# 48 V, 200 W servo motor with holding brake

**Who needs it, and why**
- Builders of small 48 V machine axes need a motor that holds its load when the power is off.
- One large machine builder takes most of the output and reopens the price every year.

**Volume and cost**
- 20,000 a year.
- Works cost: €80 at most, with room to fall 3% a year.

**Performance**
- 0.64 N m continuous at 3000 rpm; 1.69 N m peak for 3 s; 6000 rpm at reduced torque.
- The continuous rating holds on a 250 x 250 x 6 mm aluminium plate in 40 °C air.
- Holds 1.3 N m unpowered.
- Shaft load 200 N radial at mid-key together with 67 N thrust either way. Bearing life 20,000 h at 3000 rpm.

**Must fit**
- 60 mm square face: pilot 50 h7 x 3, four M5 screws on a 70 mm circle, put in from the motor's side.
- Shaft 14 h6, ending 30 mm from the mounting face, with a 5 x 5 x 20 key and an M5 end thread.
- The customer's drive: 48 V DC bus, 10 A rms per phase, 28 A for 3 s; 24 V, 0.3 A brake output; 5 V incremental feedback, 2500 lines, with index and commutation signals.
- Separate power, brake and feedback leads with the drive's plugs.

**Size and mass**
- Body at most 150 mm behind the mounting face.
- Within the 60 mm square on three sides. On the cable side, at most 55 mm from the shaft axis, flexible leads apart.
- At most 1.8 kg without leads.

**Environment**
- IP65, plugs excepted; splashed water and gear oil at the shaft.
- Use 0 to 40 °C, storage -20 to 80 °C.
- Each lead withstands a 50 N pull.

The designer's answer:

**What the shaft and the drive ask for**

At 3000 rpm, 0.64 N m is 201 W. Iron loss, seal and bearings will take perhaps 0.05 N m, so the magnets and winding must make 0.69 N m from the drive's 10 A.

The 200 N acts 17.5 mm in front of the mounting face. With bearing centres 90.3 mm apart and the load 27 mm beyond the front one, the front bearing carries 200 x 117.3 / 90.3 = 260 N and the rear one 60 N.

**Four rooms in a row**

From the front I place flange, stator, brake and encoder. The brake could go behind the rear bearing with the encoder, but its 25 mm would then lie between that bearing and the code disc, which would run out more and share a room with lining dust. So the brake sits in the housing, on the front of a rear shield, and the encoder hangs behind the shield under its own cover. Flange 8, housing 90, shield rim 3 and cover 34 make 135 mm.

The M5 screws on a 70 mm circle fall at the corners of a 60 mm square. Housing, shield and cover therefore share an outline with 40 mm flats and relieved corners, which leaves 0.4 mm round an 8.5 mm screw head and a straight way for the key. The frame's own M3 screws sit near the ends of the flats, outside the 54 mm bore.

**Seeking 0.69 N m from 10 A**

I take twelve teeth and eight poles. A closed stator ring would have to be wound through its slot openings. Mine are 1.6 mm and the wire is 0.79 mm over its enamel, which leaves 0.4 mm a side for a winding needle's wall and all its clearances, too little to work with. Twelve separate segments can each be wound in the open and then closed to a ring, at the price of twelve joints.

Each tooth is 4 mm wide in a 33 mm stack. At the 1.15 T that I estimate with hot magnets it carries 0.152 mWb. Each phase has two parallel branches of two 27-turn coils, so 54 turns link 8.2 mWb, and 1.5 x 4 pole pairs x 8.2 mWb x 14.14 A = 0.696 N m. The rotor's stagger, 30° electrical, leaves cos 15° of it: 0.672 N m. An eighth turn in the outer layer would touch the next coil, so the winding is full. At 6000 rpm cold magnets give about 27 V rms between lines, against the 34 V that a 48 V bus can supply.

The rotor has two rows of bonded magnets on a 20 mm laminated core. Cogging repeats every 15°, so I stagger the rows by 7.5°. One sheet serves both, with the front pack turned over. At 6000 rpm a 1.7 g magnet pulls outward with only about 7 N; the 0.1 mm glass band is there to hold one whose bond fails. The running gap is 0.4 mm.

The stator ring is 54.1 mm across and the housing bore 54. At 180 °C the bore has grown by 0.2 mm, so the ring drops in with 0.1 mm of play and the housing shrinks onto it. If both reach 120 °C, 0.06 mm of the grip is lost and 0.04 mm remains, or 0.005 at the worst tolerances.

**Bearings and shaft**

Two nested wave washers push the rear bearing and rotor forward with 80 N. Inward thrust of 67 N therefore does not lift the rotor off its front shoulder while the washers keep their nominal height, and the rear bearing is free to follow the heat. Outward thrust adds to the preload: 147 N on the front bearing. A 6202 (7.65 kN) sees 0.56 x 260 + 1.85 x 147 = 418 N, which gives 34,000 h. Under the same load a 6002 (5.6 kN) would last only about 13,000 h, so I take the 6202. The rear 6000 (4.6 kN) sees about 183 N and lasts over 80,000 h. Both have non-contact seals, because I have no torque to spare for rubbing ones.

The C45 shaft has its highest nominal bending stress at the front end of its 14 mm core seat, where 60 N x 78 mm gives about 18 MPa. A notch factor of 3 makes it 54, against some 250 MPa in fatigue.

**Frame pieces and their processes**

The housing has one section over its whole length, so it is extruded 6063-T6. Die-casting it would put 1.6 mm of taper on each side at 1° of draft, and the long bore would open up porosity in a sealed wall. Flange, shield and cover are short and full of bosses and pockets. At this volume and cost aim they are die-cast in A380 and machined only at their fits, faces and holes. Milling them from bar would turn most of the metal into chips.

Sheets of M400-50A are stamped and interlocked in the die. Insulators are moulded in PBT and cable outlets in glass-filled PA6.

**Brake and encoder**

Both are bought. The spring-applied brake holds 1.5 N m and draws 7 W / 24 V = 0.29 A at 20 °C. Its disc slides on a square hub keyed to the shaft.

A complete encoder would bring its own bearings and a coupling. The cost aim settles on a bearingless optical kit that uses the motor's bearings. It must count 2500 x 100 = 250 kHz at top speed and is rated for 300.

**Keeping water out, and the leads in**

Three O-rings of 1.5 mm cord sit in 1.2 mm gaps on the spigots, a 20% squeeze. A two-lip FKM seal in the pilot has its sprung lip outward. Each lead leaves through an outlet on one side, leaning 40° toward the shaft end. The outlet's feet stop on metal and squeeze its 2 mm gasket to 1.6. A conical grommet seals the jacket, and a crimped ferrule behind the steel clamp plate takes the pull.

The three phase cores run unbroken to a ring board that joins the coils in star. They are insulated for 150 °C because the board is as hot as the winding. Brake and encoder leads have latching plugs inside.

**Order of assembly and service**

Wound segments are welded to a ring, fitted with the board, varnished and shrunk into the housing. The power lead is soldered on from the open rear. The rotor goes in with the flange. The shield then brings the brake, whose disc finds the hub before the bearing reaches its seat; an anvil backs the shaft so that the press force bypasses the front balls. The shaft seal follows, then the brake lead with its outlet, the encoder, the cover and the last outlet. A pin lets shield and cover go on one way only. For service, the cover's outlet comes off first; two screws and a pry notch then release the cover, and behind it the lead unplugs. A push-on cap guards the shaft in transit.

**Check against the brief**

- Continuous torque: 0.672 - 0.05 = 0.622 N m against 0.64: missed, and the design's weakest point. The stack must grow to about 35 mm, then be tested.
- Peak torque: I expect about 1.71 N m after saturation, against 1.69, and more from the longer stack. To be tested.
- 6000 rpm: met on encoder frequency (250 of 300 kHz). The 7 V between 27 and 34 V, about 5 V with the longer stack, must cover the winding's drop; the torque this allows is to be worked out.
- Heat: copper loss is 3 x 10² x 0.095 ohm = 28.5 W cold, or about 38 W at 105 °C. I estimate a 105 °C winding on the stated plate, and 120 °C if the plate is bright, against 130 °C for the insulation. A 3 s peak adds about 20 K; from 120 °C that needs class F liners and insulators. To be tested.
- Holding: met, 1.5 N m against 1.3. The peak torque can still drive through a closed brake; the buyer must say if his drive prevents it.
- Shaft loads: radial load and outward thrust met. Inward thrust to be tested: 80 N of preload leaves only 13 N over it, and the lengths that set the washers vary by 0.2 mm either way. Their force over that range must be worked out, and the washers changed if it leaves 67 to 120 N. Bearing life: 34,000 h for 20,000 asked, against fatigue at the front bearing; the grease's life at running temperature is to be tested.
- Mounting face and shaft: met, with pilot 50 h7 x 3, 70 mm circle, shaft 14 h6 to 30 mm, its key and M5 thread.
- Drive connections: the buyer must confirm the plug types. At 0 °C the brake draws 0.32 A against 0.3: missed, it needs a coil of 6.5 W at most.
- Size: met, 135 of 150 mm long, 47.6 of 55 mm from the axis over the tallest outlet, and 60 mm square elsewhere.
- Mass: 1.59 kg expected against 1.8; to be weighed.
- IP65 and storage: to be tested. The NBR seals come near their limit if the winding runs at 130 °C; FKM must then replace them.
- Lead pull: the clamp plates see about 80 MPa at most under 50 N, below a yield of about 140; the crimps and the plastic outlets are to be tested.
- Cost: not costed; €80 and the yearly 3% must be shown before release. Die-castings, an extruded housing, a single rotor sheet and the kit encoder serve it.

One more trade-off: the hot copper loss is nearly a fifth of the shaft power. The longer stack would lower it too, at more material cost, and the 150 mm limit leaves room for it; the model still has 33 mm.

design.py (build123d, millimetres) builds the pieces and their assembly, and ends with product, the parts list, where each made piece names the folder of its shop programs. Its other words: bodies: what moves as one, the first standing still; joins: how the copies of a body hold; joints: a tree, each at 0 in the pose drawn; after: joints that move first; loose: taken away before the rest moves; stops: copies that meet at the end of a range; springs: their two ends; cables: drawn only; order: each copy with the way it comes from, and how far; show: about six seconds of the product at work; stands: false if it is held, hung or bolted down; mounted: what a wall, door or bench holds; part_of: the larger machine; in_place: wound, tied or threaded where it sits; yearly: how many are made in a year; spec: the ratings, loads, sizes and flows of such a product; drives: what moves each axis; tools: tool points with their payload; tolerances: datums, sizes and fits that matter, by piece. Part 1 of 2:

FILE: design.py
"""Brushless servo motor, 60 mm frame, 48 V, 200 W, with holding brake and encoder."""

import math

from build123d import *


# ---- Frame
FRAME = 60
FLAT = 40  # width of each side between the corner reliefs
RELIEF_R = 5
EDGE_R = 2
COVER_L = 34
SHIELD_T = 3
HOUSING_L = 90
FLANGE_T = 8
HOUSING_Z = COVER_L + SHIELD_T
FLANGE_Z = HOUSING_Z + HOUSING_L
FACE_Z = FLANGE_Z + FLANGE_T  # the mounting face
STOCK, CAST_R = 0.4, 0.6  # machining stock and inside corners of the castings
CHANNEL_W, CHANNEL_FLOOR, CHANNEL_DEPTH = 30, 23, 0.6  # for the name plate, along the two sides next to the outlets
QUARTERS = (0, 90, 180, 270)

# ---- Frame screws, M3: one at the right of each side for flange and shield, one at the left of two opposite sides for the cover
SCREW_X, SCREW_Y = 17.2, 26.8
M3, M3_CORE, M3_CLEAR, KNURLS = 3, 2.5, 3.4, 18
COVER_SCREW_L = 40  # through cover and shield into the housing
FRAME_TAP, FRAME_DRILL = 8.5, 10  # depths
NOTCH_R, NOTCH_DEPTH, NOTCH_MOUTH = 4, 4, 9.6  # in the flange; the mouth's near end along the side
POCKET_R, POCKET_DEPTH = 3.5, 3.4  # in the cover, over the shield's screws
RECESS_R, RECESS_DEPTH = 3.7, 2.4  # in the cover: two take its screws and two stay empty
FLANGE_WASHER_T = 0.5
DOWEL_AT, DOWEL_D, DOWEL_L, DOWEL_HOLE, DOWEL_DEPTH = (SCREW_X, SCREW_Y), 2.5, 12, 2.8, 5.5  # through the shield: housing and cover fit it one way only
PRY_X, PRY_W, PRY_H, PRY_IN = 9, 6, 1.2, 1.8  # a notch for a screwdriver in the cover's joint face

# ---- Spigots, each with a greased O-ring 51 x 1.5
BORE = 54
SPIGOT_D, SPIGOT_L = BORE - 0.03, 5
GROOVE_D, GROOVE_W, GROOVE_AT = 51.6, 2.1, 2.5
O_RING_ID, O_RING_CORD = 51, 1.5
LEAD, LEAD_L = 0.4, 1.1  # 20 degree lead-in
LAND_D, LAND_L = 53, 1.5  # the ledge in the housing that the stator stands on
EDGE = 0.3  # broken edges

# ---- Output face of a 60 mm servo frame: pilot 50 h7, four 5.5 holes on a 70 circle, shaft 14 h6 x 30, key DIN 6885 A 5 x 5 x 20
PILOT_D, PILOT_H = 50, 3
UNDERCUT_D, UNDERCUT_H = 49.6, 1.1  # at the foot of the pilot
MOUNT_PCD, MOUNT_D = 70, 5.5
FLANGE_CORNER = 2
DISH_ID, DISH_OD, DISH_DEPTH, DISH_RIB = 32.5, 42.5, 2, 2.5  # four cored sectors in the pilot
OUTPUT_D, OUTPUT_L = 14, 30
KEY_W, KEY_L, KEY_DEPTH = 5, 20, 3
END_THREAD, END_CORE, END_TAP, END_DRILL = 5, 4.2, 10, 13
SHOULDER_Z = FACE_Z + PILOT_H + 1  # a hub that is pushed home stays clear of the pilot
SHAFT_END_Z = FACE_Z + OUTPUT_L
KEY_Z = SHAFT_END_Z - 2.5 - KEY_L / 2

# ---- Bearings, both with non-contact seals (2RZ), and shaft seal
FRONT_BEARING = (15, 35, 11)  # 6202: bore, outside, width
REAR_BEARING = (10, 26, 8)  # 6000
FRONT_BEARING_Z, REAR_BEARING_Z = 120, 31.2  # the rear one has 0.8 of float before it meets the brake
FRONT_BEARING_TOP = FRONT_BEARING_Z + FRONT_BEARING[2]
FRONT_BOSS_D, FRONT_BOSS_Z = 42, 117
SEAL_D, SEAL_W, SEAL_Z, SEAL_LIP_D = 26, 5, 132.8, 23
BORE_CLIP = (37, 1.5)  # DIN 472 35: groove, thickness
BEARING_CLIP = (14.3, 1)  # DIN 471 15
HUB_RING = (11, 1, 0.6)  # DIN 7993 A12: groove, wire, radius of the groove; 13 across, it passes through the brake disc
CLIP_PLAY = 0.1
WAVE_H, WAVE_T = 1.4, 0.3  # working height and sheet of a wave washer
WASHER_Z = REAR_BEARING_Z - WAVE_H - WAVE_T  # two of them, nested, give 80 N against the 67 N of thrust
REAR_BOSS_D, REAR_HOLE_D = 33, 20

# ---- Stator: twelve segments of interlocked sheets, x along a tooth
TEETH, SHEETS, SHEET_T = 12, 66, 0.5
STACK = SHEETS * SHEET_T
STATOR_Z = 78.5
STATOR_OD, STATOR_ID = BORE + 0.1, 26  # sized to 0.015 in the collet that holds it for welding; shrunk into the housing, and still tight when that is hot
TOOTH_W, SHOE_X, YOKE_X, SLOT_OPENING, SLOT_R = 4, 14, 23.3, 1.6, 0.5
TONGUE_AT, TONGUE_D = 25.3, 1.2
WELD_GROOVE_R, WELD_GROOVE = 0.9, 0.5  # each seam lies this far under the fit
LOCK_D, LOCK_H, TOOTH_LOCKS = 1, 0.25, [(16.5, 0), (22.5, 0)]  # half-sheared pegs, by which the die stacks the sheets
PEG_X, PEG_D, PEG_L = 25.1, 1.2, 1.4
FIRST_TOOTH = 67.5
TOOTH_ANGLES = [FIRST_TOOTH - 360 / TEETH * k for k in range(TEETH)]  # phases U, V, W in turn
LINER_T, LINER_LAP = 0.19, 1  # it stands out of the stack at both ends, and laps the insulators
LINER_L = STACK + 2 * LINER_LAP
LINER_SHOE, LINER_YOKE = 3.5, 6  # how far its legs reach from the tooth's middle
SADDLE_R = 0.6
SADDLE_H = LINER_LAP + SADDLE_R
CHEEK_T, CHEEK_H, PIN_BLOCK_H, INSULATOR_R = 0.9, 5.6, 2.8, 26.1
CHEEK_W, POST_W, LEAD_WAY = 5.6, 1.2, 1.4  # the inner cheek, the two outer posts, and the way between them
WIRE_D, WIRE_OVER_ENAMEL, WIRE_PITCH, WIRE_BEND = 0.75, 0.79, 0.81, 1  # IEC 60317, grade 1
LAYERS = (10, 10, 7)  # turns in each layer, for 0.64 N m at the shaft from 10 A when hot; 0.19 ohm from line to line
LAYER_Y = [TOOTH_W / 2 + LINER_T + WIRE_PITCH * (k + 0.5) for k in range(len(LAYERS))]
PIN_D, PIN_L, PIN_X, PIN_FLOOR, PIN_PRESS, PIN_POINT = 1, 7.5, 24.45, 0.8, 0.01, 0.15  # its knurled foot bites into the insulator, and is drawn plain
WRAPS, WRAP_R = 2, (PIN_D + WIRE_D) / 2  # turns of each wire end round its pin
PIN_Y, WRAP_H = LAYER_Y[-1] - WRAP_R, PIN_BLOCK_H + (WRAPS + 0.5) * WIRE_PITCH
COIL_START = (PIN_X + WRAP_R, PIN_Y, -WRAP_H), (0, -1, 0), (-1, 0, 0)  # the wire's tip, its heading, and the side of its first bend
BOARD_OD, BOARD_ID, BOARD_T, BOARD_HOLE = 52.2, 29, 1.6, 1.4
BOARD_Z = STATOR_Z - CHEEK_H - BOARD_T
PHASE_R, PHASE_HOLE = 19.5, 1.9
PHASE_ANGLES = [FIRST_TOOTH + 15 + 11 * k for k in (-1, 0, 1)]

# ---- Rotor: two packs of interlocked sheets with eight magnets each. The front pack is turned over on the same key, which staggers them against cogging
POLES, STAGGER = 8, 7.5
PACK = STACK / 2
CORE_OD, CORE_ID, CORE_RIB_W, CORE_RIB_H = 20, 14, 0.8, 0.5
CORE_KEY_W, CORE_KEY_AT, CORE_KEYWAY_W, CORE_KEYWAY_AT = 2.45, 6.35, 2.5, 6.2  # a tongue in the bore and its groove in the shaft: width, distance from the axis
CORE_LOCK_R, CORE_LOCKS, CORE_HOLES, CORE_HOLE_D = 8.5, (45, 225), (135, 315), 1.2  # the last pegs of each pack enter the holes of the other
MAGNET_T, MAGNET_EDGE, MAGNET_L, MAGNET_GLUE = 2.45, 0.95, 16, 0.05
BAND_T = 0.1  # one layer of roving, turn beside turn and without a lap; the running gap is 0.4
BALANCE_OD, BALANCE_T, BALANCE_PCD, BALANCE_HOLE = 24, 1.5, 19, 2
PRESS, BEARING_PRESS, SLIP = 0.03, 0.005, 0.02  # under the core's knurl; the middle of k5; under the brake's and the encoder's hubs
KNURL_Z, LEAD_IN_D = STATOR_Z - BALANCE_T - 1.5, CORE_ID - 0.2  # the core slides this far, then onto a straight knurl that is drawn plain
COLLAR_D, COLLAR_L, NECK_D = 18, 3, 16
SHAFT_Z, STUB_D = 11.5, 8

# ---- Holding brake
BRAKE_Z, BRAKE_OD, BRAKE_ID, BRAKE_PCD = 40, 48, 23, 41
BRAKE_BODY_L, BRAKE_GAP, ARMATURE_T, DISC_T, DISC_OD, BRAKE_PLATE_T = 16, 0.15, 3, 3, 35, 2.5
BRAKE_COIL = (27, 36, 13)  # inside, outside, depth
BRAKE_ANGLES = (30, 150, 270)
BRAKE_SPRINGS = [60 * k for k in range(6)]
BRAKE_SPRING_D, BRAKE_SPRING_SEAT, BRAKE_SLEEVE_D, BRAKE_TAP = 4, 6, 4.5, 6
BRAKE_SOCKET_H = 6.8
ARMATURE_Z = BRAKE_Z + BRAKE_BODY_L + BRAKE_GAP
DISC_Z = ARMATURE_Z + ARMATURE_T
HUB_Z, HUB_L, HUB_AF, HUB_OD, HUB_ID = 49, 14, 17, 21, 12  # it is 4 into the disc before the rear bearing meets its seat
HUB_LEAD, HUB_LAND = 1, 0.2  # a 30 degree lead-in at both ends, and the flat at its foot
HUB_KEY_W, HUB_KEY_L, HUB_KEY_DEPTH, HUB_KEYWAY = 4, 8, 2.5, 7.8  # DIN 6885 A 4 x 4 x 8
HUB_RING_Z = HUB_Z - 0.4  # in the countersink of the longest hub

# ---- Encoder kit: 8 bore, 30 spigot, two M3 on a 41.5 circle
ENCODER_Z, ENCODER_OD, ENCODER_PCD, ENCODER_SPIGOT, ENCODER_RECESS = 27, 47.4, 41.5, 30, 2.4
ENCODER_EAR, ENCODER_POST = 5, 17
ENCODER_HUB_D, ENCODER_HUB_AT, ENCODER_HUB_L, ENCODER_SET_AT = 16, 3, 11, 7.5  # measured from the seat
ENCODER_SETS = (45, 135)
CODE_DISC_D, SHROUD_ID, SHROUD_OD, OPTICS_Y = 32, 33.4, 35.4, -13.5  # shroud and board shut in all that turns
COVER_FLOOR, COVER_ID = 2.5, BORE - 2 * STOCK

# ---- Keyed, latching plugs on brake and encoder; both sockets face their windows
PLUG_H, PLUG_IN, PLUG_KEY, PLUG_BARB, SOCKET_WALL = 2.6, 4, 0.3, 0.35, 0.6
ENCODER_PLUG_W, ENCODER_PLUG_GRIP, BRAKE_PLUG_W, BRAKE_PLUG_GRIP = 15.4, 2, 4.6, 6.5
SOCKET_Y, SOCKET_Z = 4, ENCODER_Z - ENCODER_POST - BOARD_T - SOCKET_WALL - PLUG_H / 2  # the encoder's

# ---- Cable outlets on the +y side, their z outward and their y toward the shaft end
OUTLET_W, OUTLET_WALL, OUTLET_TILT, OUTLET_ARCH = 35, 2, 40, 42
POWER_OUTLET = (32, 16, 7.2)  # length, height, cable
SMALL_OUTLET = (20, 15.5, 6)
POWER_OUTLET_Z, BRAKE_OUTLET_Z, ENCODER_OUTLET_Z = 75, 48.5, 13
EXIT_H, EXIT_BACK, EXIT_WALL = 10.5, 4.8, 2.5  # the cable's exit: height, distance from the front, wall
OUTLET_SCREW_X, OUTLET_SEAT, BOSS_W, FOOT_W = 27.5 / 2, 2.8, 9.2, 4.8
COUNTERBORE_D, COUNTERBORE_DRAFT = 5.3, 0.6  # at the seat of an M2.5 socket head, 4.5 across
M25, M25_CORE, M25_CLEAR, OUTLET_TAP, OUTLET_DRILL = 2.5, 2.05, 2.9, 4.4, 5.1
GASKET_T, GASKET_GAP, GASKET_WEB = 2, 1.6, 3  # the outlet's feet set the gap
GROMMET_D, GROMMET_T, GROMMET_GAP, GROMMET_GRIP = 10, 1.5, 1.2, 0.6  # cone; flange free and clamped; bore under the cable's size
CLAMP_L, CLAMP_W, CLAMP_T, CLAMP_PLAY, CLAMP_SCREW_X = 19.6, 11, 2, 0.3, 7.5  # play: of its hole on the cable
FERRULE_L, FERRULE_WALL = 3, 0.8  # crimped onto the jacket's end, it bears on the back of the clamp and takes the pull
M2, M2_CORE, M2_CLEAR, M2_HEAD, CLAMP_SCREW_L = 2, 1.6, 2.3, 4, 6
PAD_DEPTH = 0.6  # the cover's milled seat for its outlet
BUSH_D, BUSH_WALL, BUSH_GRIP, BUSH_L = 8, 0.7, 4, 4.7
POWER_WINDOW, BRAKE_WINDOW, ENCODER_WINDOW = (3, 66.8), (0, BRAKE_Z + BRAKE_SOCKET_H), (0, ENCODER_OUTLET_Z - 2)  # x, z
EARTH_X, EARTH_Z, LUG_T, LUG_L, LOCK_WASHER_T = -5.5, 65.2, 0.8, 9.5, 1  # on a spot that is masked from the paint
CORE_D, LEAD_D, BUNDLE_D = 1.9, 1.3, 3.5  # power core, brake lead, the encoder's cores in their sleeve
POWER_PITCH, BRAKE_PITCH = 5.7, 4.2  # of the plugs at the far ends

# ---- Packing
CAP_Z, CAP_L, CAP_D, CAP_WALL = 138.2, 34.5, 17.7, 1
SKIRT_D, SKIRT_T, FLARE_D, FLARE_H = 24.6, 0.8, 21.6, 2.8
TIE_Z, TIE_BACK, TIE_W, TIE_T, TIE_PITCH, TIE_RIB = 64, 60, 4.8, 1.1, 1.1, 0.1
SLEEVE_L = 19


def polar(radius, angle, z=0):
    return (radius * math.cos(math.radians(angle)), radius * math.sin(math.radians(angle)), z)


def screw_places(side):
    """The four frame screws at the right (1) or left (-1) of the sides."""
    x, y = side * SCREW_X, -SCREW_Y
    return [(x, y), (-y, x), (-x, -y), (y, -x)]


COVER_SCREWS = screw_places(-1)[1::2]


def section(*corners):
    """A half section through the z axis from corners (diameter, z) or (diameter, z, radius)."""
    with BuildSketch(Plane.XZ) as half:
        Polygon(*[(d / 2, z) for d, z, *_ in corners], align=None)
        for d, z, radius in [c for c in corners if len(c) == 3]:
            fillet(half.vertices().sort_by_distance((d / 2, z))[0], radius)
    return half.sketch


def ring(inner, outer, low, high):
    return section((inner, low), (outer, low), (outer, high), (inner, high))


def drafted(d, start, end, angle):
    """The (diameter, z) that a wall reaches from d at start when it leans out by angle."""
    return (d + 2 * abs(end - start) * math.tan(math.radians(angle)), end)


def drilled(d, core, tapped, depth):
    """A blind tapped hole that runs from z = 0 downward and ends in the drill's point."""
    return section((0, 0), (d, 0), (d, -tapped), (core, -tapped), (core, -depth), (0, -depth - 0.18 * core))


def frame_outline(z):
    """The outline that housing, shield and cover share: a square with its corners relieved for the mounting screws."""
    with BuildSketch(Plane.XY.offset(z)) as outline:
        Rectangle(FRAME, FLAT)
        Rectangle(FLAT, FRAME)
        fillet([v for v in outline.vertices() if math.hypot(v.X, v.Y) < FRAME / 2], RELIEF_R)
        fillet([v for v in outline.vertices() if math.hypot(v.X, v.Y) > math.hypot(FRAME, FLAT) / 2 - 0.1], EDGE_R)
    return outline.sketch


def housing_outline():
    with BuildSketch() as outline:
        add(frame_outline(0))
        with PolarLocations(FRAME / 2, 2):
            Polygon((0, -CHANNEL_W / 2), (0, CHANNEL_W / 2), (-CHANNEL_DEPTH, CHANNEL_FLOOR / 2), (-CHANNEL_DEPTH, -CHANNEL_FLOOR / 2), align=None, mode=Mode.SUBTRACT)
    return outline.sketch


def pry_notch(z):
    with BuildSketch(Plane.XY.offset(z)) as notch:
        with Locations((PRY_X, FRAME / 2)):
            RectangleRounded(PRY_W, 2 * PRY_IN, 0.8)
    return notch.sketch


def corner_pockets(z, side, radius):
    """Four pockets round the frame screws, open to both faces of their corners."""
    with BuildSketch(Plane.XY.offset(z)) as pockets:
        with PolarLocations(0, 4):
            with Locations((side * (SCREW_X + radius), -SCREW_Y - radius)):
                RectangleRounded(4 * radius, 4 * radius, radius)
    return pockets.sketch


def spigot_cut(face, way):
    """What the lathe takes off round a spigot that stands on a face, up (1) or down (-1): the face, the fit and the O-ring's groove."""
    near, far = GROOVE_AT - GROOVE_W / 2, GROOVE_AT + GROOVE_W / 2
    corners = [(2 * FRAME, 0), (SPIGOT_D, 0), (SPIGOT_D, near), (GROOVE_D, near), (GROOVE_D, far), (SPIGOT_D, far),
               (SPIGOT_D, SPIGOT_L - 0.5), (SPIGOT_D - 2, SPIGOT_L + 0.5), (2 * FRAME, SPIGOT_L + 0.5)]
    return section(*[(d, face + way * z) for d, z in corners])


def mouth(face, way, depth):
    """The bore that takes a spigot, with the O-ring's lead-in."""
    return section(*[(d, face + way * z) for d, z in [(0, 0), (BORE + 2 * LEAD, 0), (BORE, LEAD_L), (BORE, depth), (0, depth)]])


def on_side(x, z, sunk=0):
    """A place on the +y side, z outward and y toward the shaft end."""
    return Plane((x, FRAME / 2 - sunk, z), x_dir=(-1, 0, 0), z_dir=(0, 1, 0)).location


def on_level(builder, z, radius):
    """The level edges at z that lie within a radius of the axis."""
    return [edge for edge in builder.edges() if all(abs((edge @ t).Z - z) < 0.001 and math.hypot((edge @ t).X, (edge @ t).Y) < radius for t in (0, 0.5, 1))]


def tapped_hole(d, core, tapped, depth):
    with BuildPart() as hole:
        revolve(drilled(d, core, tapped, depth), Axis.Z)
    return hole.part


# ---- Frame


def flange_casting():
    """The flange as cast, its rear face on z = 0. Both edges of the plate have a cast chamfer that outlasts the facing, and the die parts on the rear one."""
    top, shoulder, boss_end = FLANGE_T + PILOT_H, FRONT_BEARING_TOP - FLANGE_Z, FRONT_BOSS_Z - FLANGE_Z
    seal_floor = SEAL_Z - FLANGE_Z + STOCK
    with BuildPart() as casting:
        with BuildSketch(Plane.XY.offset(EDGE)) as plate:
            Rectangle(FRAME, FRAME)
            chamfer(plate.vertices(), FLANGE_CORNER)
            fillet(plate.vertices(), 1.5)
        extrude(amount=FLANGE_T + STOCK - EDGE, taper=1.5)
        chamfer(casting.edges().group_by(Axis.Z)[-1], STOCK + EDGE)
        extrude(plate.sketch, -STOCK - EDGE, taper=45)
        revolve(section((0, FLANGE_T), drafted(PILOT_D + 2 * STOCK, top, FLANGE_T, 2), (PILOT_D + 2 * STOCK, top), (0, top)), Axis.Z)
        revolve(section((0, 0), drafted(BORE + 2 * STOCK, -SPIGOT_L, 0, 2), (BORE + 2 * STOCK, -SPIGOT_L), (0, -SPIGOT_L)), Axis.Z)
        fillet(on_level(casting, -STOCK, FRAME / 2 - 1) + on_level(casting, FLANGE_T + STOCK, FRAME / 2 - 1), CAST_R)
        revolve(section((0, 0), (FRONT_BOSS_D, 0), drafted(FRONT_BOSS_D, 0, boss_end, -1.5), (0, boss_end)), Axis.Z)
        # Cored ring between spigot and bearing boss
        revolve(section(drafted(FRONT_BOSS_D, 0, -SPIGOT_L, -1.5), (49.4, -SPIGOT_L), (48.4, 5.5, 1), (*drafted(FRONT_BOSS_D, 0, 5.5, 1.5), 1)), Axis.Z, mode=Mode.SUBTRACT)
        seat = FRONT_BEARING[1] - 2 * STOCK
        revolve(section((0, boss_end), (seat, boss_end), (*drafted(seat, boss_end, shoulder - STOCK, -1.5), CAST_R), (SEAL_LIP_D - 2 * STOCK, shoulder - STOCK),
                        (SEAL_LIP_D - 2 * STOCK, seal_floor), (*drafted(SEAL_D - 2 * STOCK, top, seal_floor, -2), CAST_R), (SEAL_D - 2 * STOCK, top), (0, top)), Axis.Z, mode=Mode.SUBTRACT)
        with BuildSketch(Plane.XY.offset(top)) as dish:
            Circle(DISH_OD / 2)
            Circle(DISH_ID / 2, mode=Mode.SUBTRACT)
            Rectangle(PILOT_D, DISH_RIB, rotation=45, mode=Mode.SUBTRACT)
            Rectangle(PILOT_D, DISH_RIB, rotation=-45, mode=Mode.SUBTRACT)
            fillet(dish.vertices(), 1)
        extrude(amount=-DISH_DEPTH, taper=6, mode=Mode.SUBTRACT)
        fillet(on_level(casting, top - DISH_DEPTH, DISH_OD / 2), CAST_R)
        with BuildSketch(mode=Mode.PRIVATE) as notch:
            outside = -FRAME / 2 - 1
            Polygon((NOTCH_MOUTH - 1, outside), (SCREW_X + NOTCH_R, outside), (SCREW_X + NOTCH_R, NOTCH_R - SCREW_Y), (SCREW_X - 1.7, NOTCH_R - SCREW_Y), align=None)
            fillet(notch.vertices().group_by(Axis.Y)[-1], NOTCH_R - 0.4)
        with BuildSketch(Plane.XY.offset(FLANGE_T + STOCK)):
            with PolarLocations(0, 4):
                add(notch.sketch)
        extrude(amount=-NOTCH_DEPTH - STOCK, taper=2, mode=Mode.SUBTRACT)
        with BuildSketch(Plane.XY.offset(FLANGE_T + STOCK)):
            with PolarLocations(MOUNT_PCD / 2, 4, 45):
                Circle(MOUNT_D / 2 - EDGE)
        extrude(amount=-FLANGE_T - 2 * STOCK, taper=2, mode=Mode.SUBTRACT)
    return casting.part


def make_front_flange():
    top, shoulder, boss_end = FLANGE_T + PILOT_H, FRONT_BEARING_TOP - FLANGE_Z, FRONT_BOSS_Z - FLANGE_Z
    seat, clip, seal_floor = FRONT_BEARING[1], FRONT_BEARING_Z - FLANGE_Z, SEAL_Z - FLANGE_Z
    with BuildPart() as flange:
        add(flange_casting())
        revolve(spigot_cut(0, -1), Axis.Z, mode=Mode.SUBTRACT)
        revolve(section((2 * FRAME, FLANGE_T), (UNDERCUT_D, FLANGE_T), (UNDERCUT_D, FLANGE_T + UNDERCUT_H / 2), (PILOT_D, FLANGE_T + UNDERCUT_H),
                        (PILOT_D, top - 0.5), (PILOT_D - 2, top + 0.5), (2 * FRAME, top + 0.5)), Axis.Z, mode=Mode.SUBTRACT)
        revolve(section((0, boss_end), (seat + 1, boss_end), (seat, boss_end + 0.5), (seat, shoulder), (SEAL_LIP_D, shoulder), (SEAL_LIP_D, seal_floor), (SEAL_D, seal_floor),
                        (SEAL_D, top - 0.5), (SEAL_D + 0.4, top), (0, top)), Axis.Z, mode=Mode.SUBTRACT)
        revolve(ring(0, BORE_CLIP[0], clip - BORE_CLIP[1] - CLIP_PLAY, clip), Axis.Z, mode=Mode.SUBTRACT)
        with Locations((0, 0, FLANGE_T)):
            with PolarLocations(MOUNT_PCD / 2, 4, 45):
                CounterSinkHole(MOUNT_D / 2, MOUNT_D / 2 + EDGE, counter_sink_angle=90)
            with Locations(*screw_places(1)):
                Hole(M3_CLEAR / 2)
    return flange.part


def make_housing():
    frame_hole, outlet_hole = tapped_hole(M3, M3_CORE, FRAME_TAP, FRAME_DRILL), tapped_hole(M25, M25_CORE, OUTLET_TAP, OUTLET_DRILL)
    with BuildPart() as housing:
        extrude(housing_outline(), HOUSING_L)
        Hole(LAND_D / 2)
        revolve(mouth(HOUSING_L, -1, FLANGE_Z - STATOR_Z), Axis.Z, mode=Mode.SUBTRACT)  # down to the stator's shoulder
        revolve(mouth(0, 1, STATOR_Z - LAND_L - HOUSING_Z), Axis.Z, mode=Mode.SUBTRACT)
        with Locations(DOWEL_AT):
            Hole(DOWEL_HOLE / 2, DOWEL_DEPTH)
        with Locations(*[Pos(x, y, HOUSING_L) for x, y in screw_places(1)], *[Pos(x, y) * Rot(180, 0, 0) for x, y in screw_places(1) + COVER_SCREWS]):
            add(frame_hole, mode=Mode.SUBTRACT)
        with Locations(*[on_side(side * OUTLET_SCREW_X, z - HOUSING_Z) for z in (POWER_OUTLET_Z, BRAKE_OUTLET_Z) for side in (-1, 1)]):
            add(outlet_hole, mode=Mode.SUBTRACT)
        for x, z, d in ((*POWER_WINDOW, BUSH_D), (*BRAKE_WINDOW, BUSH_D), (EARTH_X, EARTH_Z, M3)):
            with Locations(on_side(x, z - HOUSING_Z)):
                Hole(d / 2, 8)
    return housing.part


def shield_casting():
    """The rear shield as cast, the rear face of its rim on z = 0. Only the rim is seen."""
    brake, encoder, front = BRAKE_Z - COVER_L, ENCODER_Z - COVER_L, SHIELD_T + SPIGOT_L
    washer, spigot_end = WASHER_Z - COVER_L, ENCODER_Z - COVER_L - ENCODER_RECESS + 0.2
    with BuildPart() as casting:
        extrude(frame_outline(SHIELD_T + STOCK), -SHIELD_T - 2 * STOCK, taper=1)
        revolve(section(drafted(47.2, front, SHIELD_T, -3), drafted(BORE + 2 * STOCK, front, SHIELD_T, 2), (BORE + 2 * STOCK, front), (47.2, front)), Axis.Z)
        revolve(section(drafted(48.4, -SPIGOT_L, 0, -3), drafted(BORE + 2 * STOCK, -SPIGOT_L, 0, 2), (BORE + 2 * STOCK, -SPIGOT_L), (48.4, -SPIGOT_L)), Axis.Z)
        with BuildSketch(Plane.XY.offset(SHIELD_T)) as seat:  # bearing boss with three arms for the brake
            Circle(REAR_BOSS_D / 2)
            with PolarLocations(BRAKE_PCD / 2 - 0.5, 3, BRAKE_ANGLES[0]):
                Rectangle(10, 7)
            fillet([v for v in seat.vertices() if math.hypot(v.X, v.Y) < REAR_BOSS_D / 2 + 0.1], 1.5)
        extrude(amount=brake + STOCK - SHIELD_T, taper=3)
        with BuildSketch() as seat:  # and with two for the encoder
            Circle(REAR_BOSS_D / 2 + 0.4)
            SlotOverall(ENCODER_PCD + 9, 7.4)
            fillet([v for v in seat.vertices() if abs(math.hypot(v.X, v.Y) - REAR_BOSS_D / 2 - 0.4) < 0.1], 1.5)
        extrude(amount=encoder - STOCK, taper=2.5)
        fillet(on_level(casting, -STOCK, REAR_BOSS_D / 2 + 12) + on_level(casting, SHIELD_T + STOCK, REAR_BOSS_D / 2 + 12), CAST_R)
        revolve(ring(0, ENCODER_SPIGOT + 2 * STOCK, spigot_end, encoder), Axis.Z)
        bore = REAR_BEARING[1] - 2 * STOCK
        revolve(section((0, front), (bore, front), (*drafted(bore, front, washer + STOCK, -2), CAST_R), (REAR_HOLE_D, washer + STOCK),
                        drafted(REAR_HOLE_D, washer + STOCK, spigot_end, 3), (0, spigot_end)), Axis.Z, mode=Mode.SUBTRACT)
    return casting.part


def make_rear_shield():
    brake, encoder, front = BRAKE_Z - COVER_L, ENCODER_Z - COVER_L, SHIELD_T + SPIGOT_L
    washer, spigot_end = WASHER_Z - COVER_L, ENCODER_Z - COVER_L - ENCODER_RECESS + 0.2
    seat, pilot, spigot = REAR_BEARING[1], BRAKE_OD + 0.1, ENCODER_SPIGOT - SLIP
    with BuildPart() as shield:
        add(shield_casting())
        revolve(spigot_cut(SHIELD_T, 1), Axis.Z, mode=Mode.SUBTRACT)
        revolve(spigot_cut(0, -1), Axis.Z, mode=Mode.SUBTRACT)
        revolve(section((0, front), (pilot + 2 * EDGE, front), (pilot, front - EDGE), (pilot, brake),
                        (seat + 1, brake), (seat, brake - 0.5), (seat, washer), (0, washer)), Axis.Z, mode=Mode.SUBTRACT)
        revolve(section((FRAME, encoder), (spigot, encoder), (spigot, spigot_end + 0.5), (spigot - 1, spigot_end), (FRAME, spigot_end)), Axis.Z, mode=Mode.SUBTRACT)
        with Locations(*screw_places(1), *COVER_SCREWS, *[polar(BRAKE_PCD / 2, a) for a in BRAKE_ANGLES]):
            Hole(M3_CLEAR / 2)
        with PolarLocations(ENCODER_PCD / 2, 2):
            Hole(M3 / 2)
        with Locations(DOWEL_AT):
            Hole(DOWEL_D / 2)
    return shield.part


def cover_casting():
    """The encoder cover as cast, its end on z = 0."""
    top = COVER_L + STOCK
    with BuildPart() as casting:
        extrude(frame_outline(top), -top, taper=0.55)
        fillet(casting.edges().group_by(Axis.Z)[0], 0.8)
        revolve(section((0, top), (COVER_ID, top), (*drafted(COVER_ID, top, COVER_FLOOR, -1.5), 1.5), (0, COVER_FLOOR)), Axis.Z, mode=Mode.SUBTRACT)
        extrude(corner_pockets(top, 1, POCKET_R), -POCKET_DEPTH - STOCK, taper=2, mode=Mode.SUBTRACT)
        extrude(pry_notch(top), -PRY_H - STOCK, taper=5, mode=Mode.SUBTRACT)
        extrude(corner_pockets(0, -1, RECESS_R), RECESS_DEPTH, taper=5, mode=Mode.SUBTRACT)
    return casting.part


def make_encoder_cover():
    outlet_hole = tapped_hole(M25, M25_CORE, OUTLET_TAP, OUTLET_DRILL)
    with BuildPart() as cover:
        add(cover_casting())
        revolve(ring(0, 2 * FRAME, COVER_L, COVER_L + 1), Axis.Z, mode=Mode.SUBTRACT)
        revolve(mouth(COVER_L, -1, SPIGOT_L + 0.5), Axis.Z, mode=Mode.SUBTRACT)
        with Locations(*COVER_SCREWS):
            Hole(M3_CLEAR / 2)
        with Locations((*DOWEL_AT, COVER_L)):
            Hole(DOWEL_HOLE / 2, DOWEL_DEPTH)
        with BuildSketch(Plane(on_side(0, ENCODER_OUTLET_Z, PAD_DEPTH))):  # the outlet's seat
            Rectangle(FRAME, SMALL_OUTLET[0] + 1)
        extrude(amount=1, mode=Mode.SUBTRACT)
        with Locations(*[on_side(side * OUTLET_SCREW_X, ENCODER_OUTLET_Z, PAD_DEPTH) for side in (-1, 1)]):
            add(outlet_hole, mode=Mode.SUBTRACT)
        with Locations(on_side(*ENCODER_WINDOW)):
            Hole(BUSH_D / 2, 8)
    return cover.part


# ---- Stator


def interlocked(outline, places):
    """A sheet with half-sheared pegs on top and their pits underneath."""
    with BuildPart() as sheet:
        extrude(outline, SHEET_T, dir=(0, 0, 1))
        with Locations(*places):
            Cylinder(LOCK_D / 2, SHEET_T + LOCK_H, align=(Align.CENTER, Align.CENTER, Align.MIN))
            Cylinder(LOCK_D / 2, LOCK_H, align=(Align.CENTER, Align.CENTER, Align.MIN), mode=Mode.SUBTRACT)
    return sheet.part


def tooth_outline():
    half, outer, inner = 180 / TEETH, STATOR_OD / 2, STATOR_ID / 2
    joint = YOKE_X * math.tan(math.radians(half))
    tip = polar(inner, half - math.degrees(SLOT_OPENING / 2 / inner))[:2]
    flank = [tip, (SHOE_X, tip[1] + 0.3), (SHOE_X, TOOTH_W / 2), (YOKE_X, TOOTH_W / 2), (YOKE_X, joint), polar(outer, half)[:2]]
    with BuildSketch() as outline:
        with BuildLine():
            Polyline(*flank)
            Polyline(*[(x, -y) for x, y in flank])
            ThreePointArc(polar(outer, half), (outer, 0), polar(outer, -half))
            ThreePointArc(tip, (inner, 0), (tip[0], -tip[1]))
        make_face()
        fillet([v for v in outline.vertices() if abs(abs(v.Y) - TOOTH_W / 2) < 0.01], SLOT_R)
        with Locations(polar(TONGUE_AT, half)):
            Circle(TONGUE_D / 2)
        with Locations(polar(TONGUE_AT, -half)):
            Circle(TONGUE_D / 2, mode=Mode.SUBTRACT)
        with Locations(*[polar(outer - WELD_GROOVE + WELD_GROOVE_R, a) for a in (-half, half)]):
            Circle(WELD_GROOVE_R, mode=Mode.SUBTRACT)
        with Locations((PEG_X, 0)):
            Circle(PEG_D / 2, mode=Mode.SUBTRACT)
    return outline.sketch


def make_stator_lamination():
    return interlocked(tooth_outline(), TOOTH_LOCKS)


def make_slot_liner():
    """A folded film on one flank of a tooth, its middle at z = 0."""
    with BuildPart() as liner:
        with BuildSketch() as fold:
            Polygon((SHOE_X, LINER_SHOE), (SHOE_X, TOOTH_W / 2), (YOKE_X, TOOTH_W / 2), (YOKE_X, LINER_YOKE), (YOKE_X - LINER_T, LINER_YOKE),
                    (YOKE_X - LINER_T, TOOTH_W / 2 + LINER_T), (SHOE_X + LINER_T, TOOTH_W / 2 + LINER_T), (SHOE_X + LINER_T, LINER_SHOE), align=None)
            fillet(fold.vertices().group_by(Axis.Y)[1], SLOT_R - LINER_T)
            fillet(fold.vertices().group_by(Axis.Y)[0], SLOT_R)
        extrude(amount=LINER_L / 2, both=True)
    return liner.part


def make_tooth_insulator():
    """The end cap of one tooth, which stands on z = 0: a saddle for the coil between a cheek and a block for two pins. Its sides are flush with the iron, and the liners lap them."""
    with BuildPart() as cap:
        with BuildSketch(Plane.YZ.offset(SHOE_X - 0.3)) as saddle:
            Rectangle(TOOTH_W, SADDLE_H, align=(Align.CENTER, Align.MIN))
            fillet(saddle.vertices().group_by(Axis.Y)[-1], SADDLE_R)
        extrude(amount=YOKE_X - SHOE_X + 0.6)
        with BuildSketch() as block:
            Circle(INSULATOR_R)
            with Locations((YOKE_X, 0)):
                Rectangle(5, 11.4, align=(Align.MIN, Align.CENTER), mode=Mode.INTERSECT)
            fillet(block.vertices(), 0.5)
        extrude(amount=PIN_BLOCK_H)
        with Locations((YOKE_X, 0, SADDLE_H)):  # the start of the wire comes in here
            Box(5, LEAD_WAY, PIN_BLOCK_H, align=(Align.MIN, Align.CENTER, Align.MIN), mode=Mode.SUBTRACT)
        with BuildSketch():
            with Locations((SHOE_X - CHEEK_T / 2, 0)):
                RectangleRounded(CHEEK_T, CHEEK_W, 0.3)
            with Locations(*[(YOKE_X + CHEEK_T / 2, side * (LEAD_WAY + POST_W) / 2) for side in (-1, 1)]):
                RectangleRounded(CHEEK_T, POST_W, 0.3)
        extrude(amount=CHEEK_H, taper=0.6)
        with Locations((PIN_X, PIN_Y, PIN_BLOCK_H), (PIN_X, -PIN_Y, PIN_BLOCK_H)):
            Hole((PIN_D - PIN_PRESS) / 2, PIN_BLOCK_H - PIN_FLOOR)
        with Locations(*TOOTH_LOCKS):  # room for the pegs of the top sheet
            Hole(LOCK_D / 2 + 0.2, LOCK_H + 0.15)
        with Locations((PEG_X, 0)):
            Cylinder(PEG_D / 2 - 0.03, PEG_L, align=(Align.CENTER, Align.CENTER, Align.MAX))
    return cap.part


def coil_moves():
    """The wire's bends from its wrap on the start pin to that on the end pin, as (turn about the wire, angle, radius, advance along the bend's axis, straight behind it).
    It moves on one place at the front saddle and climbs a layer at the rear one."""
    x, first = YOKE_X - LINER_T - WIRE_PITCH / 2, SADDLE_H + WIRE_PITCH / 2
    flat, side, drop, wrap = 2 * (LAYER_Y[0] - WIRE_BEND), STACK + 2 * (first - WIRE_BEND), SADDLE_H - PIN_BLOCK_H, WRAPS * WIRE_PITCH
    moves = [(0, 360 * WRAPS, WRAP_R, -wrap, PIN_Y - WIRE_BEND), (0, 90, WIRE_BEND, drop / 4, PIN_X + WRAP_R - x - 2 * WIRE_BEND), (0, 90, WIRE_BEND, 3 * drop / 4, flat / 2 - WIRE_BEND)]
    for layer, count in enumerate(LAYERS):
        radius, step = WIRE_BEND + WIRE_PITCH * layer, WIRE_PITCH if layer % 2 else -WIRE_PITCH
        front = [(0, 90, radius, step / 2, flat), (0, 90, radius, step / 2, side)]
        moves += [(0, 90, radius, 0, flat - WIRE_PITCH), (0, 90, radius, 0, side)] if layer else [(-90, 90, radius, 0, side)]
        moves += [*front, *[(0, 90, radius, 0, flat), (0, 90, radius, 0, side), *front] * (count - 1)]
        x += count * step
    return [*moves[:-1], (*moves[-1][:-1], side + WRAP_H - first), (90, 90, WIRE_BEND, 0, PIN_X - x - WIRE_BEND), (-90, 360 * WRAPS, WRAP_R, wrap, 0)]


def coil_path():
    """The wire's way, a quarter of a turn at a time, the stack standing on z = 0."""
    here, ahead, inward = [Vector(v) for v in COIL_START]
    edges = []
    for turn, angle, radius, advance, straight in coil_moves():
        inward = inward.rotate(Axis((0, 0, 0), ahead), turn)
        for _ in range(angle // 90):
            points = [here + ahead * x + inward * (radius + y) + ahead.cross(inward) * z for x, y, z in [polar(radius, a - 90, advance * a / angle) for a in (0, 30, 60, 90)]]
            edges.append(Edge.make_spline(points, tangents=[ahead, inward]) if advance else Edge.make_tangent_arc(here, ahead, points[-1]))
            here, ahead, inward = points[-1], inward, -ahead
        if straight:
            edges.append(Edge.make_line(here, here + ahead * straight))
            here += ahead * straight
    return Wire(edges)


def make_coil():
    path = coil_path()
    with BuildPart() as coil:
        with BuildSketch(Plane(path @ 0, z_dir=path % 0)):
            Circle(WIRE_OVER_ENAMEL / 2)
        sweep(path=path)
    return coil.part


def make_terminal_pin():
    with BuildPart() as pin:
        Cylinder(PIN_D / 2, PIN_L, align=(Align.CENTER, Align.CENTER, Align.MIN))
        chamfer(pin.edges().filter_by(GeomType.CIRCLE), PIN_POINT)
    return pin.part


def pin_places():
    """The start and the end pin of each coil."""
    return [[Rot(0, 0, a) * Pos(PIN_X, y) for y in (PIN_Y, -PIN_Y)] for a in TOOTH_ANGLES]


def make_ring_board():
    with BuildPart() as board:
        with BuildSketch():
            Circle(BOARD_OD / 2)
            Circle(BOARD_ID / 2, mode=Mode.SUBTRACT)
            with Locations(*[place for pair in pin_places() for place in pair]):
                Circle(BOARD_HOLE / 2, mode=Mode.SUBTRACT)
            with Locations(*[polar(PHASE_R, a) for a in PHASE_ANGLES]):
                Circle(PHASE_HOLE / 2, mode=Mode.SUBTRACT)
        extrude(amount=BOARD_T)
    return board.part


# ---- Rotor


def shaft_steps():
    """The shaft's outline as (diameter, z) from its rear end to the output end, z as in the motor."""
    core_end, collar = STATOR_Z + STACK + BALANCE_T, FRONT_BEARING_Z - COLLAR_L
    stub, rear, hub, core, front = STUB_D - SLIP, REAR_BEARING[0] + BEARING_PRESS, HUB_ID - SLIP, CORE_ID + PRESS, FRONT_BEARING[0] + BEARING_PRESS
    rear_top, hub_top = REAR_BEARING_Z + REAR_BEARING[2], HUB_Z + HUB_L
    return [(stub - 1, SHAFT_Z), (stub, SHAFT_Z + 0.5), (stub, REAR_BEARING_Z - 1), (rear - 1, REAR_BEARING_Z - 1), (rear, REAR_BEARING_Z - 0.5), (rear, rear_top),
            (hub - 2 * EDGE, rear_top), (hub, rear_top + EDGE), (hub, hub_top), (LEAD_IN_D - 2 * EDGE, hub_top), (LEAD_IN_D, hub_top + EDGE),
            (LEAD_IN_D, KNURL_Z), (core, KNURL_Z + 0.5), (core, core_end), (NECK_D, core_end), (NECK_D, collar - 1), (COLLAR_D, collar), (COLLAR_D, FRONT_BEARING_Z), (front, FRONT_BEARING_Z),
            (front, SHOULDER_Z - 0.3), (front - 0.2, SHOULDER_Z), (OUTPUT_D, SHOULDER_Z), (OUTPUT_D, SHAFT_END_Z - 0.5), (OUTPUT_D - 1, SHAFT_END_Z)]


def bearing_groove():
    """The circlip's groove as (diameter, lower z, upper z)."""
    return BEARING_CLIP[0], FRONT_BEARING_TOP, FRONT_BEARING_TOP + BEARING_CLIP[1] + CLIP_PLAY


def keyways():
    """Output, brake hub and core: the z of the middle, length, width, and the floor's distance from the axis."""
    hub_top, core_top = HUB_Z + HUB_L, STATOR_Z + STACK
    return [(KEY_Z, KEY_L, KEY_W, OUTPUT_D / 2 - KEY_DEPTH), (HUB_Z + HUB_L / 2, HUB_KEY_L, HUB_KEY_W, HUB_ID / 2 - HUB_KEY_DEPTH),
            ((hub_top + core_top) / 2, core_top - hub_top + CORE_KEYWAY_W, CORE_KEYWAY_W, CORE_KEYWAY_AT)]


def key_place(z, floor):
    """The floor of a keyway on the +y side, x along the shaft."""
    return Plane((0, floor, z), x_dir=(0, 0, 1), z_dir=(0, 1, 0))


def make_shaft():
    """Its origin is on the mounting face."""
    end_hole = tapped_hole(END_THREAD, END_CORE, END_TAP, END_DRILL)
    with BuildPart() as shaft:
        revolve(section((0, SHAFT_Z - FACE_Z), *[(d, z - FACE_Z) for d, z in shaft_steps()], (0, OUTPUT_L)), Axis.Z)
        d, low, high = bearing_groove()
        revolve(ring(d, COLLAR_D, low - FACE_Z, high - FACE_Z), Axis.Z, mode=Mode.SUBTRACT)
        with Locations((0, 0, HUB_RING_Z - FACE_Z)):
            Torus(HUB_RING[0] / 2 + HUB_RING[2], HUB_RING[2], mode=Mode.SUBTRACT)
        for z, length, width, floor in keyways():
            with BuildSketch(key_place(z - FACE_Z, floor)):
                SlotOverall(length, width)
            extrude(amount=width, mode=Mode.SUBTRACT)
        with Locations((0, 0, OUTPUT_L)):
            add(end_hole, mode=Mode.SUBTRACT)
            CounterSinkHole(END_CORE / 2, 3.2, depth=3, counter_sink_angle=60)  # grinding centres in both ends
        revolve(section((0, SHAFT_Z - FACE_Z), (3, SHAFT_Z - FACE_Z), (0, SHAFT_Z - FACE_Z + 2.6)), Axis.Z, mode=Mode.SUBTRACT)
    return shaft.part


def core_outline():
    with BuildSketch() as outline:
        Circle(CORE_OD / 2)
        with PolarLocations(CORE_OD / 2, POLES, 180 / POLES - STAGGER / 2):  # ribs that place the magnets
            Rectangle(2 * CORE_RIB_H, CORE_RIB_W)
        Circle(CORE_ID / 2, mode=Mode.SUBTRACT)
        with Locations((0, CORE_KEY_AT)):
            Rectangle(CORE_KEY_W, 1.5, align=(Align.CENTER, Align.MIN))
        with Locations(*[polar(CORE_LOCK_R, a) for a in CORE_HOLES]):
            Circle(CORE_HOLE_D / 2, mode=Mode.SUBTRACT)
    return outline.sketch


def make_rotor_lamination():
    return interlocked(core_outline(), [polar(CORE_LOCK_R, a) for a in CORE_LOCKS])


def make_magnet():
    core = CORE_OD / 2 + MAGNET_GLUE
    half = 180 / POLES - math.degrees((CORE_RIB_W / 2 + 0.05) / core)
    with BuildPart() as magnet:
        with BuildSketch():
            with BuildLine():
                ThreePointArc(polar(core, -half), (core, 0), polar(core, half))
                ThreePointArc(polar(core + MAGNET_EDGE, -half), (core + MAGNET_T, 0), polar(core + MAGNET_EDGE, half))
                for a in (-half, half):
                    Line(polar(core, a), polar(core + MAGNET_EDGE, a))
            make_face()
        extrude(amount=MAGNET_L, dir=(0, 0, 1))
    return magnet.part


def make_magnet_band():
    crown = CORE_OD + 2 * (MAGNET_GLUE + MAGNET_T)
    with BuildPart() as band:
        revolve(ring(crown, crown + 2 * BAND_T, 0, STACK), Axis.Z)
    return band.part


def make_balance_ring():
    with BuildPart() as plate:
        with BuildSketch():
            Circle(BALANCE_OD / 2)
            Circle(CORE_ID / 2, mode=Mode.SUBTRACT)
            with PolarLocations(BALANCE_PCD / 2, POLES):  # for balancing putty
                Circle(BALANCE_HOLE / 2, mode=Mode.SUBTRACT)
        extrude(amount=BALANCE_T)
    return plate.part


def hub_outline(play):
    with BuildSketch() as outline:
        Rectangle(HUB_AF + play, HUB_AF + play, rotation=45)
        Circle((HUB_OD + play) / 2, mode=Mode.INTERSECT)
        fillet(outline.vertices(), 1)
    return outline.sketch


def hub_bore(bore):
    with BuildSketch() as keyed:
        Circle(bore / 2)
        RectangleRounded(HUB_KEY_W + 0.02, HUB_KEYWAY, 0.2, align=(Align.CENTER, Align.MIN))
    return keyed.sketch


def hub_blank(bore):
    with BuildPart() as blank:
        extrude(Plane.XY.offset(HUB_LEAD) * hub_outline(0), HUB_L - 2 * HUB_LEAD)
        for z, way in ((HUB_LEAD, -1), (HUB_L - HUB_LEAD, 1)):
            extrude(Plane.XY.offset(z) * hub_outline(-2 * HUB_LAND), way * HUB_LEAD, taper=30)
        extrude(hub_bore(bore), HUB_L, dir=(0, 0, 1), mode=Mode.SUBTRACT)
    return blank.part


def make_brake_hub():
    with BuildPart() as hub:
        add(hub_blank(HUB_ID))
        with Locations(Pos(0, 0, HUB_L), Rot(180, 0, 0)):  # hoops the snap ring in its groove
            CounterSinkHole(HUB_ID / 2, (HUB_ID + HUB_RING[1]) / 2, depth=1, counter_sink_angle=90)
    return hub.part

# ---- Brake, a bought unit; each part stands on its own z = 0


def make_brake_body():
    with BuildPart() as body:
        revolve(ring(BRAKE_ID, BRAKE_OD, 0, BRAKE_BODY_L), Axis.Z)
        chamfer(body.edges().group_by(Axis.Z)[0].sort_by(SortBy.RADIUS)[-1], 0.5)
        revolve(ring(*BRAKE_COIL[:2], BRAKE_BODY_L - BRAKE_COIL[2], BRAKE_BODY_L), Axis.Z, mode=Mode.SUBTRACT)
        with Locations(*[polar(BRAKE_PCD / 2, a, BRAKE_BODY_L) for a in BRAKE_SPRINGS]):
            Hole(BRAKE_SPRING_D / 2 + 0.15, BRAKE_BODY_L - BRAKE_SPRING_SEAT)
        with Locations(*[polar(BRAKE_PCD / 2, a, z) for a in BRAKE_ANGLES for z in (0, BRAKE_BODY_L)]):
            Hole(M3 / 2, BRAKE_TAP)
        with Locations((0, BRAKE_OD / 2, BRAKE_SOCKET_H + PLUG_H / 2 + SOCKET_WALL)):  # the socket's pocket, with room under its latch
            Box(BRAKE_PLUG_W + 2 * SOCKET_WALL, BRAKE_OD - BRAKE_COIL[1] + 1, PLUG_H + 3 * SOCKET_WALL, align=(Align.CENTER, Align.CENTER, Align.MAX), mode=Mode.SUBTRACT)
    return body.part


def make_brake_coil():
    with BuildPart() as coil:
        revolve(ring(*BRAKE_COIL[:2], 0, BRAKE_COIL[2] - 0.5), Axis.Z)
    return coil.part


def make_brake_spring():
    with BuildPart() as spring:
        revolve(ring(BRAKE_SPRING_D - 1.4, BRAKE_SPRING_D, 0, BRAKE_BODY_L + BRAKE_GAP - BRAKE_SPRING_SEAT), Axis.Z)
    return spring.part


def make_brake_armature():
    with BuildPart() as armature:
        revolve(ring(BRAKE_ID, BRAKE_OD, 0, ARMATURE_T), Axis.Z)
        with Locations(*[polar(BRAKE_PCD / 2, a) for a in BRAKE_ANGLES]):
            Hole(BRAKE_SLEEVE_D / 2 + 0.05)
    return armature.part


def make_brake_disc():
    with BuildPart() as disc:
        Cylinder(DISC_OD / 2, DISC_T, align=(Align.CENTER, Align.CENTER, Align.MIN))
        extrude(hub_outline(0.15), DISC_T, mode=Mode.SUBTRACT)
        chamfer(disc.faces().sort_by(Axis.Z)[-1].inner_wires()[0].edges(), 0.6)  # leads the hub in
    return disc.part


def make_brake_plate():
    """The fixed plate on its three sleeves, with the screws that hold it to the body."""
    sleeve = BRAKE_GAP + ARMATURE_T + DISC_T
    with BuildPart() as plate:
        revolve(ring(BRAKE_ID, BRAKE_OD, sleeve, sleeve + BRAKE_PLATE_T), Axis.Z)
        with Locations(*[polar(BRAKE_PCD / 2, a) for a in BRAKE_ANGLES]):
            Cylinder(BRAKE_SLEEVE_D / 2, sleeve, align=(Align.CENTER, Align.CENTER, Align.MIN))
            Cylinder(M3 / 2, BRAKE_TAP - 1, align=(Align.CENTER, Align.CENTER, Align.MAX))
        with BuildSketch(Plane.XY.offset(sleeve + BRAKE_PLATE_T)):
            with Locations(*[polar(BRAKE_PCD / 2, a) for a in BRAKE_ANGLES]):
                Circle(3)
                Circle(2.8, mode=Mode.SUBTRACT)
                RegularPolygon(1, 6, major_radius=False)
        extrude(amount=-1, mode=Mode.SUBTRACT)
    return plate.part


# ---- Encoder, a bought kit; its seat is z = 0 and it hangs below
ENCODER_POSTS = (25, 155, 235, 305)


def make_encoder_base():
    with BuildPart() as base:
        revolve(section((ENCODER_SPIGOT, 0), (ENCODER_OD, 0), (ENCODER_OD, -ENCODER_EAR), (22, -ENCODER_EAR), (22, -ENCODER_RECESS), (ENCODER_SPIGOT, -ENCODER_RECESS)), Axis.Z)
        with BuildSketch(Plane.XY.offset(-ENCODER_EAR)):
            Circle(ENCODER_OD / 2)
            Polygon((0, 0), polar(FRAME, 222)[:2], polar(FRAME, 318)[:2], align=None, mode=Mode.INTERSECT)
            with Locations(*[polar(21, a) for a in ENCODER_POSTS[:2]]):
                Circle(2.4)
            Circle(SHROUD_OD / 2)
            Circle(SHROUD_ID / 2, mode=Mode.SUBTRACT)
        extrude(amount=ENCODER_EAR - ENCODER_POST)
        with Locations((0, OPTICS_Y, -ENCODER_EAR)):  # the light source
            Box(8, 7, 8, align=(Align.CENTER, Align.CENTER, Align.MAX))
        with Locations(*[Rot(0, 0, a) * Pos(SHROUD_OD / 2, 0, -ENCODER_SET_AT) * Rot(0, 90, 0) for a in ENCODER_SETS]):  # for the set screws' key
            Hole(M3_CLEAR / 2, 2)
        with BuildSketch():  # slots for setting electrical zero
            for a in (0, 180):
                SlotArc(Edge.make_circle(ENCODER_PCD / 2, start_angle=a - 10, end_angle=a + 10), 3.2)
        extrude(amount=-ENCODER_EAR, mode=Mode.SUBTRACT)
    return base.part


def make_encoder_board():
    under = -ENCODER_POST - BOARD_T
    with BuildPart() as board:
        with BuildSketch(Plane.XY.offset(under)):
            Circle(ENCODER_OD / 2)
            with Locations((-ENCODER_OD / 2, 0), (ENCODER_OD / 2, 0)):
                RectangleRounded(ENCODER_OD - SHROUD_OD, 12, 2, mode=Mode.SUBTRACT)
            with Locations((0, ENCODER_OD / 2)):
                Rectangle(ENCODER_OD, ENCODER_OD - SHROUD_OD, mode=Mode.SUBTRACT)
        extrude(amount=BOARD_T)
        with Locations((0, OPTICS_Y, -ENCODER_POST)):
            Box(7, 4, 1.2, align=(Align.CENTER, Align.CENTER, Align.MIN))
        with BuildSketch(Plane.XY.offset(under)):  # the interpolator, two line drivers and the screws in the posts
            with Locations((0, -12.5)):
                Rectangle(7, 7)
            with Locations((-11.5, -4), (11.5, -4)):
                Rectangle(3.9, 9.9)
            with Locations(*[polar(21, a) for a in ENCODER_POSTS]):
                Circle(1.9)
        extrude(amount=-1.5)
    return board.part


def make_encoder_disc():
    """The hub with its glass disc."""
    end = -ENCODER_HUB_AT - ENCODER_HUB_L
    with BuildPart() as disc:
        revolve(section((STUB_D, -ENCODER_HUB_AT), (ENCODER_HUB_D, -ENCODER_HUB_AT), (ENCODER_HUB_D, end), (CODE_DISC_D, end), (CODE_DISC_D, end - 1), (12, end - 1), (12, end - 2), (STUB_D, end - 2)), Axis.Z)
        with Locations(*[Rot(0, 0, a) * Pos(ENCODER_HUB_D / 2, 0, -ENCODER_SET_AT) * Rot(0, 90, 0) for a in ENCODER_SETS]):
            Hole(M3 / 2, ENCODER_HUB_D / 2 - 2)
    return disc.part


# ---- Cable outlets


def exit_plane(length):
    """Where the cable leaves the slanted face, z along the cable."""
    return Plane((0, length / 2 - EXIT_BACK, EXIT_H), x_dir=(1, 0, 0), z_dir=(0, *polar(1, 90 - OUTLET_TILT)[:2]))


def outlet_body(length, height, wall):
    """The outlet's outside, or with a wall the room in it: an arched block, slanted at the front and bevelled at the back."""
    with BuildPart() as body:
        with BuildSketch():
            RectangleRounded(OUTLET_W - 2 * wall, length - 2 * wall, 1 if wall else 2)
        extrude(amount=height, taper=1.5)
        with Locations((0, 0, height - OUTLET_ARCH)):
            Cylinder(OUTLET_ARCH - wall, 2 * length, rotation=(90, 0, 0), mode=Mode.INTERSECT)
        split(bisect_by=exit_plane(length).offset(-EXIT_WALL if wall else 0), keep=Keep.BOTTOM)
        split(bisect_by=Plane((0, -length / 2, 9.5), z_dir=(0, -1, 0.8)).offset(-wall), keep=Keep.BOTTOM)
        fillet([edge for edge in body.edges() if min(v.Z for v in edge.vertices()) > 1], 0.5 if wall else 1)
    return body.part


def exit_holes(length, cable):
    """The cable's hole and the two countersunk holes in the slanted face."""
    with BuildPart() as holes:
        with Locations(exit_plane(length)):
            Cylinder(cable / 2 + 0.2, EXIT_WALL + 0.1, align=(Align.CENTER, Align.CENTER, Align.MAX))
            with Locations((-CLAMP_SCREW_X, 0), (CLAMP_SCREW_X, 0)):
                Cylinder(M2_CLEAR / 2, EXIT_WALL + 0.1, align=(Align.CENTER, Align.CENTER, Align.MAX))
                Cone(M2_CLEAR / 2, M2_HEAD / 2, (M2_HEAD - M2_CLEAR) / 2, align=(Align.CENTER, Align.CENTER, Align.MAX))
    return holes.part


def seat_depth(cable):
    """The grommet's 45 degree seat stops short of the cable's hole and of the outer face."""
    return min((GROMMET_D - cable) / 2 - 0.2, EXIT_WALL - 1)


def outlet_room(length, height, cable):
    """The hollow, with the grommet's conical seat, less the two screw bosses."""
    with BuildPart() as room:
        add(outlet_body(length, height, OUTLET_WALL))
        with Locations(exit_plane(length).offset(-EXIT_WALL)):
            Cone(GROMMET_D / 2, GROMMET_D / 2 - seat_depth(cable), seat_depth(cable), align=(Align.CENTER, Align.CENTER, Align.MIN))
        with BuildSketch(Plane.XY.offset(height)):
            with Locations((-OUTLET_W / 2, 0), (OUTLET_W / 2, 0)):
                RectangleRounded(OUTLET_W - CLAMP_L - 0.2, BOSS_W, 2.5)
        extrude(amount=-height, taper=0.8, mode=Mode.SUBTRACT)
    return room.part


def outlet_feet():
    """The stops round the two screws, which reach through the gasket."""
    with BuildPart() as feet:
        with BuildSketch():
            with Locations((-OUTLET_SCREW_X - 1.3, 0), (OUTLET_SCREW_X + 1.3, 0)):
                RectangleRounded(4, FOOT_W, 0.3)
        extrude(amount=-GASKET_GAP, taper=1.5)
        with Locations((-OUTLET_SCREW_X, 0), (OUTLET_SCREW_X, 0)):
            Hole(M25_CLEAR / 2)
    return feet.part


def outlet_screw_holes(height):
    mouth_d, _ = drafted(COUNTERBORE_D, OUTLET_SEAT, height, COUNTERBORE_DRAFT)
    with BuildPart() as holes:
        with Locations((-OUTLET_SCREW_X, 0), (OUTLET_SCREW_X, 0)):
            Cone(M25_CLEAR / 2, M25_CLEAR / 2 + 0.05, OUTLET_SEAT, align=(Align.CENTER, Align.CENTER, Align.MIN))
            with Locations((0, 0, OUTLET_SEAT)):
                Cone(COUNTERBORE_D / 2, mouth_d / 2, height - OUTLET_SEAT, align=(Align.CENTER, Align.CENTER, Align.MIN))
    return holes.part


def outlet(length, height, cable):
    with BuildPart() as shell:
        add(outlet_body(length, height, 0))
        add(outlet_room(length, height, cable), mode=Mode.SUBTRACT)
        add(exit_holes(length, cable), mode=Mode.SUBTRACT)
        add(outlet_screw_holes(height), mode=Mode.SUBTRACT)
        add(outlet_feet())
    return shell.part


def make_power_outlet():
    return outlet(*POWER_OUTLET)


def make_small_outlet():
    return outlet(*SMALL_OUTLET)


def gasket(length):
    """A frame that leaves the outlet's feet and their blind screw holes outside the seal."""
    with BuildPart() as frame:
        with BuildSketch():
            RectangleRounded(OUTLET_W, length, 2)
            RectangleRounded(2 * (OUTLET_SCREW_X - 1.5 - GASKET_WEB), length - 2 * GASKET_WEB, 1.5, mode=Mode.SUBTRACT)
            with Locations((-OUTLET_W / 2, 0), (OUTLET_W / 2, 0)):
                RectangleRounded(OUTLET_W - 2 * OUTLET_SCREW_X + 3, FOOT_W + 0.5, 0.8, mode=Mode.SUBTRACT)
        extrude(amount=GASKET_T)
    return frame.part


def make_power_gasket():
    return gasket(POWER_OUTLET[0])


def make_small_gasket():
    return gasket(SMALL_OUTLET[0])


def grommet(cable):
    """A cone round the cable on a flange that seals the clamp's two screws; the cone's foot is z = 0."""
    nose = seat_depth(cable) - 0.2
    with BuildPart() as bush:
        with BuildSketch():
            RectangleRounded(CLAMP_L - 0.4, CLAMP_W - 0.4, 2)
        extrude(amount=-GROMMET_T)
        Cone(GROMMET_D / 2, GROMMET_D / 2 - nose, nose, align=(Align.CENTER, Align.CENTER, Align.MIN))
        Hole((cable - GROMMET_GRIP) / 2)
        with Locations((-CLAMP_SCREW_X, 0), (CLAMP_SCREW_X, 0)):
            Hole(M2_CORE / 2)
    return bush.part


def make_power_grommet():
    return grommet(POWER_OUTLET[2])


def make_small_grommet():
    return grommet(SMALL_OUTLET[2])


def clamp_plate(cable):
    with BuildPart() as clamp:
        with BuildSketch():
            RectangleRounded(CLAMP_L, CLAMP_W, 2)
            Circle((cable + CLAMP_PLAY) / 2, mode=Mode.SUBTRACT)
            with Locations((-CLAMP_SCREW_X, 0), (CLAMP_SCREW_X, 0)):
                Circle(M2 / 2, mode=Mode.SUBTRACT)
        extrude(amount=CLAMP_T)
    return clamp.part


def make_power_clamp():
    return clamp_plate(POWER_OUTLET[2])
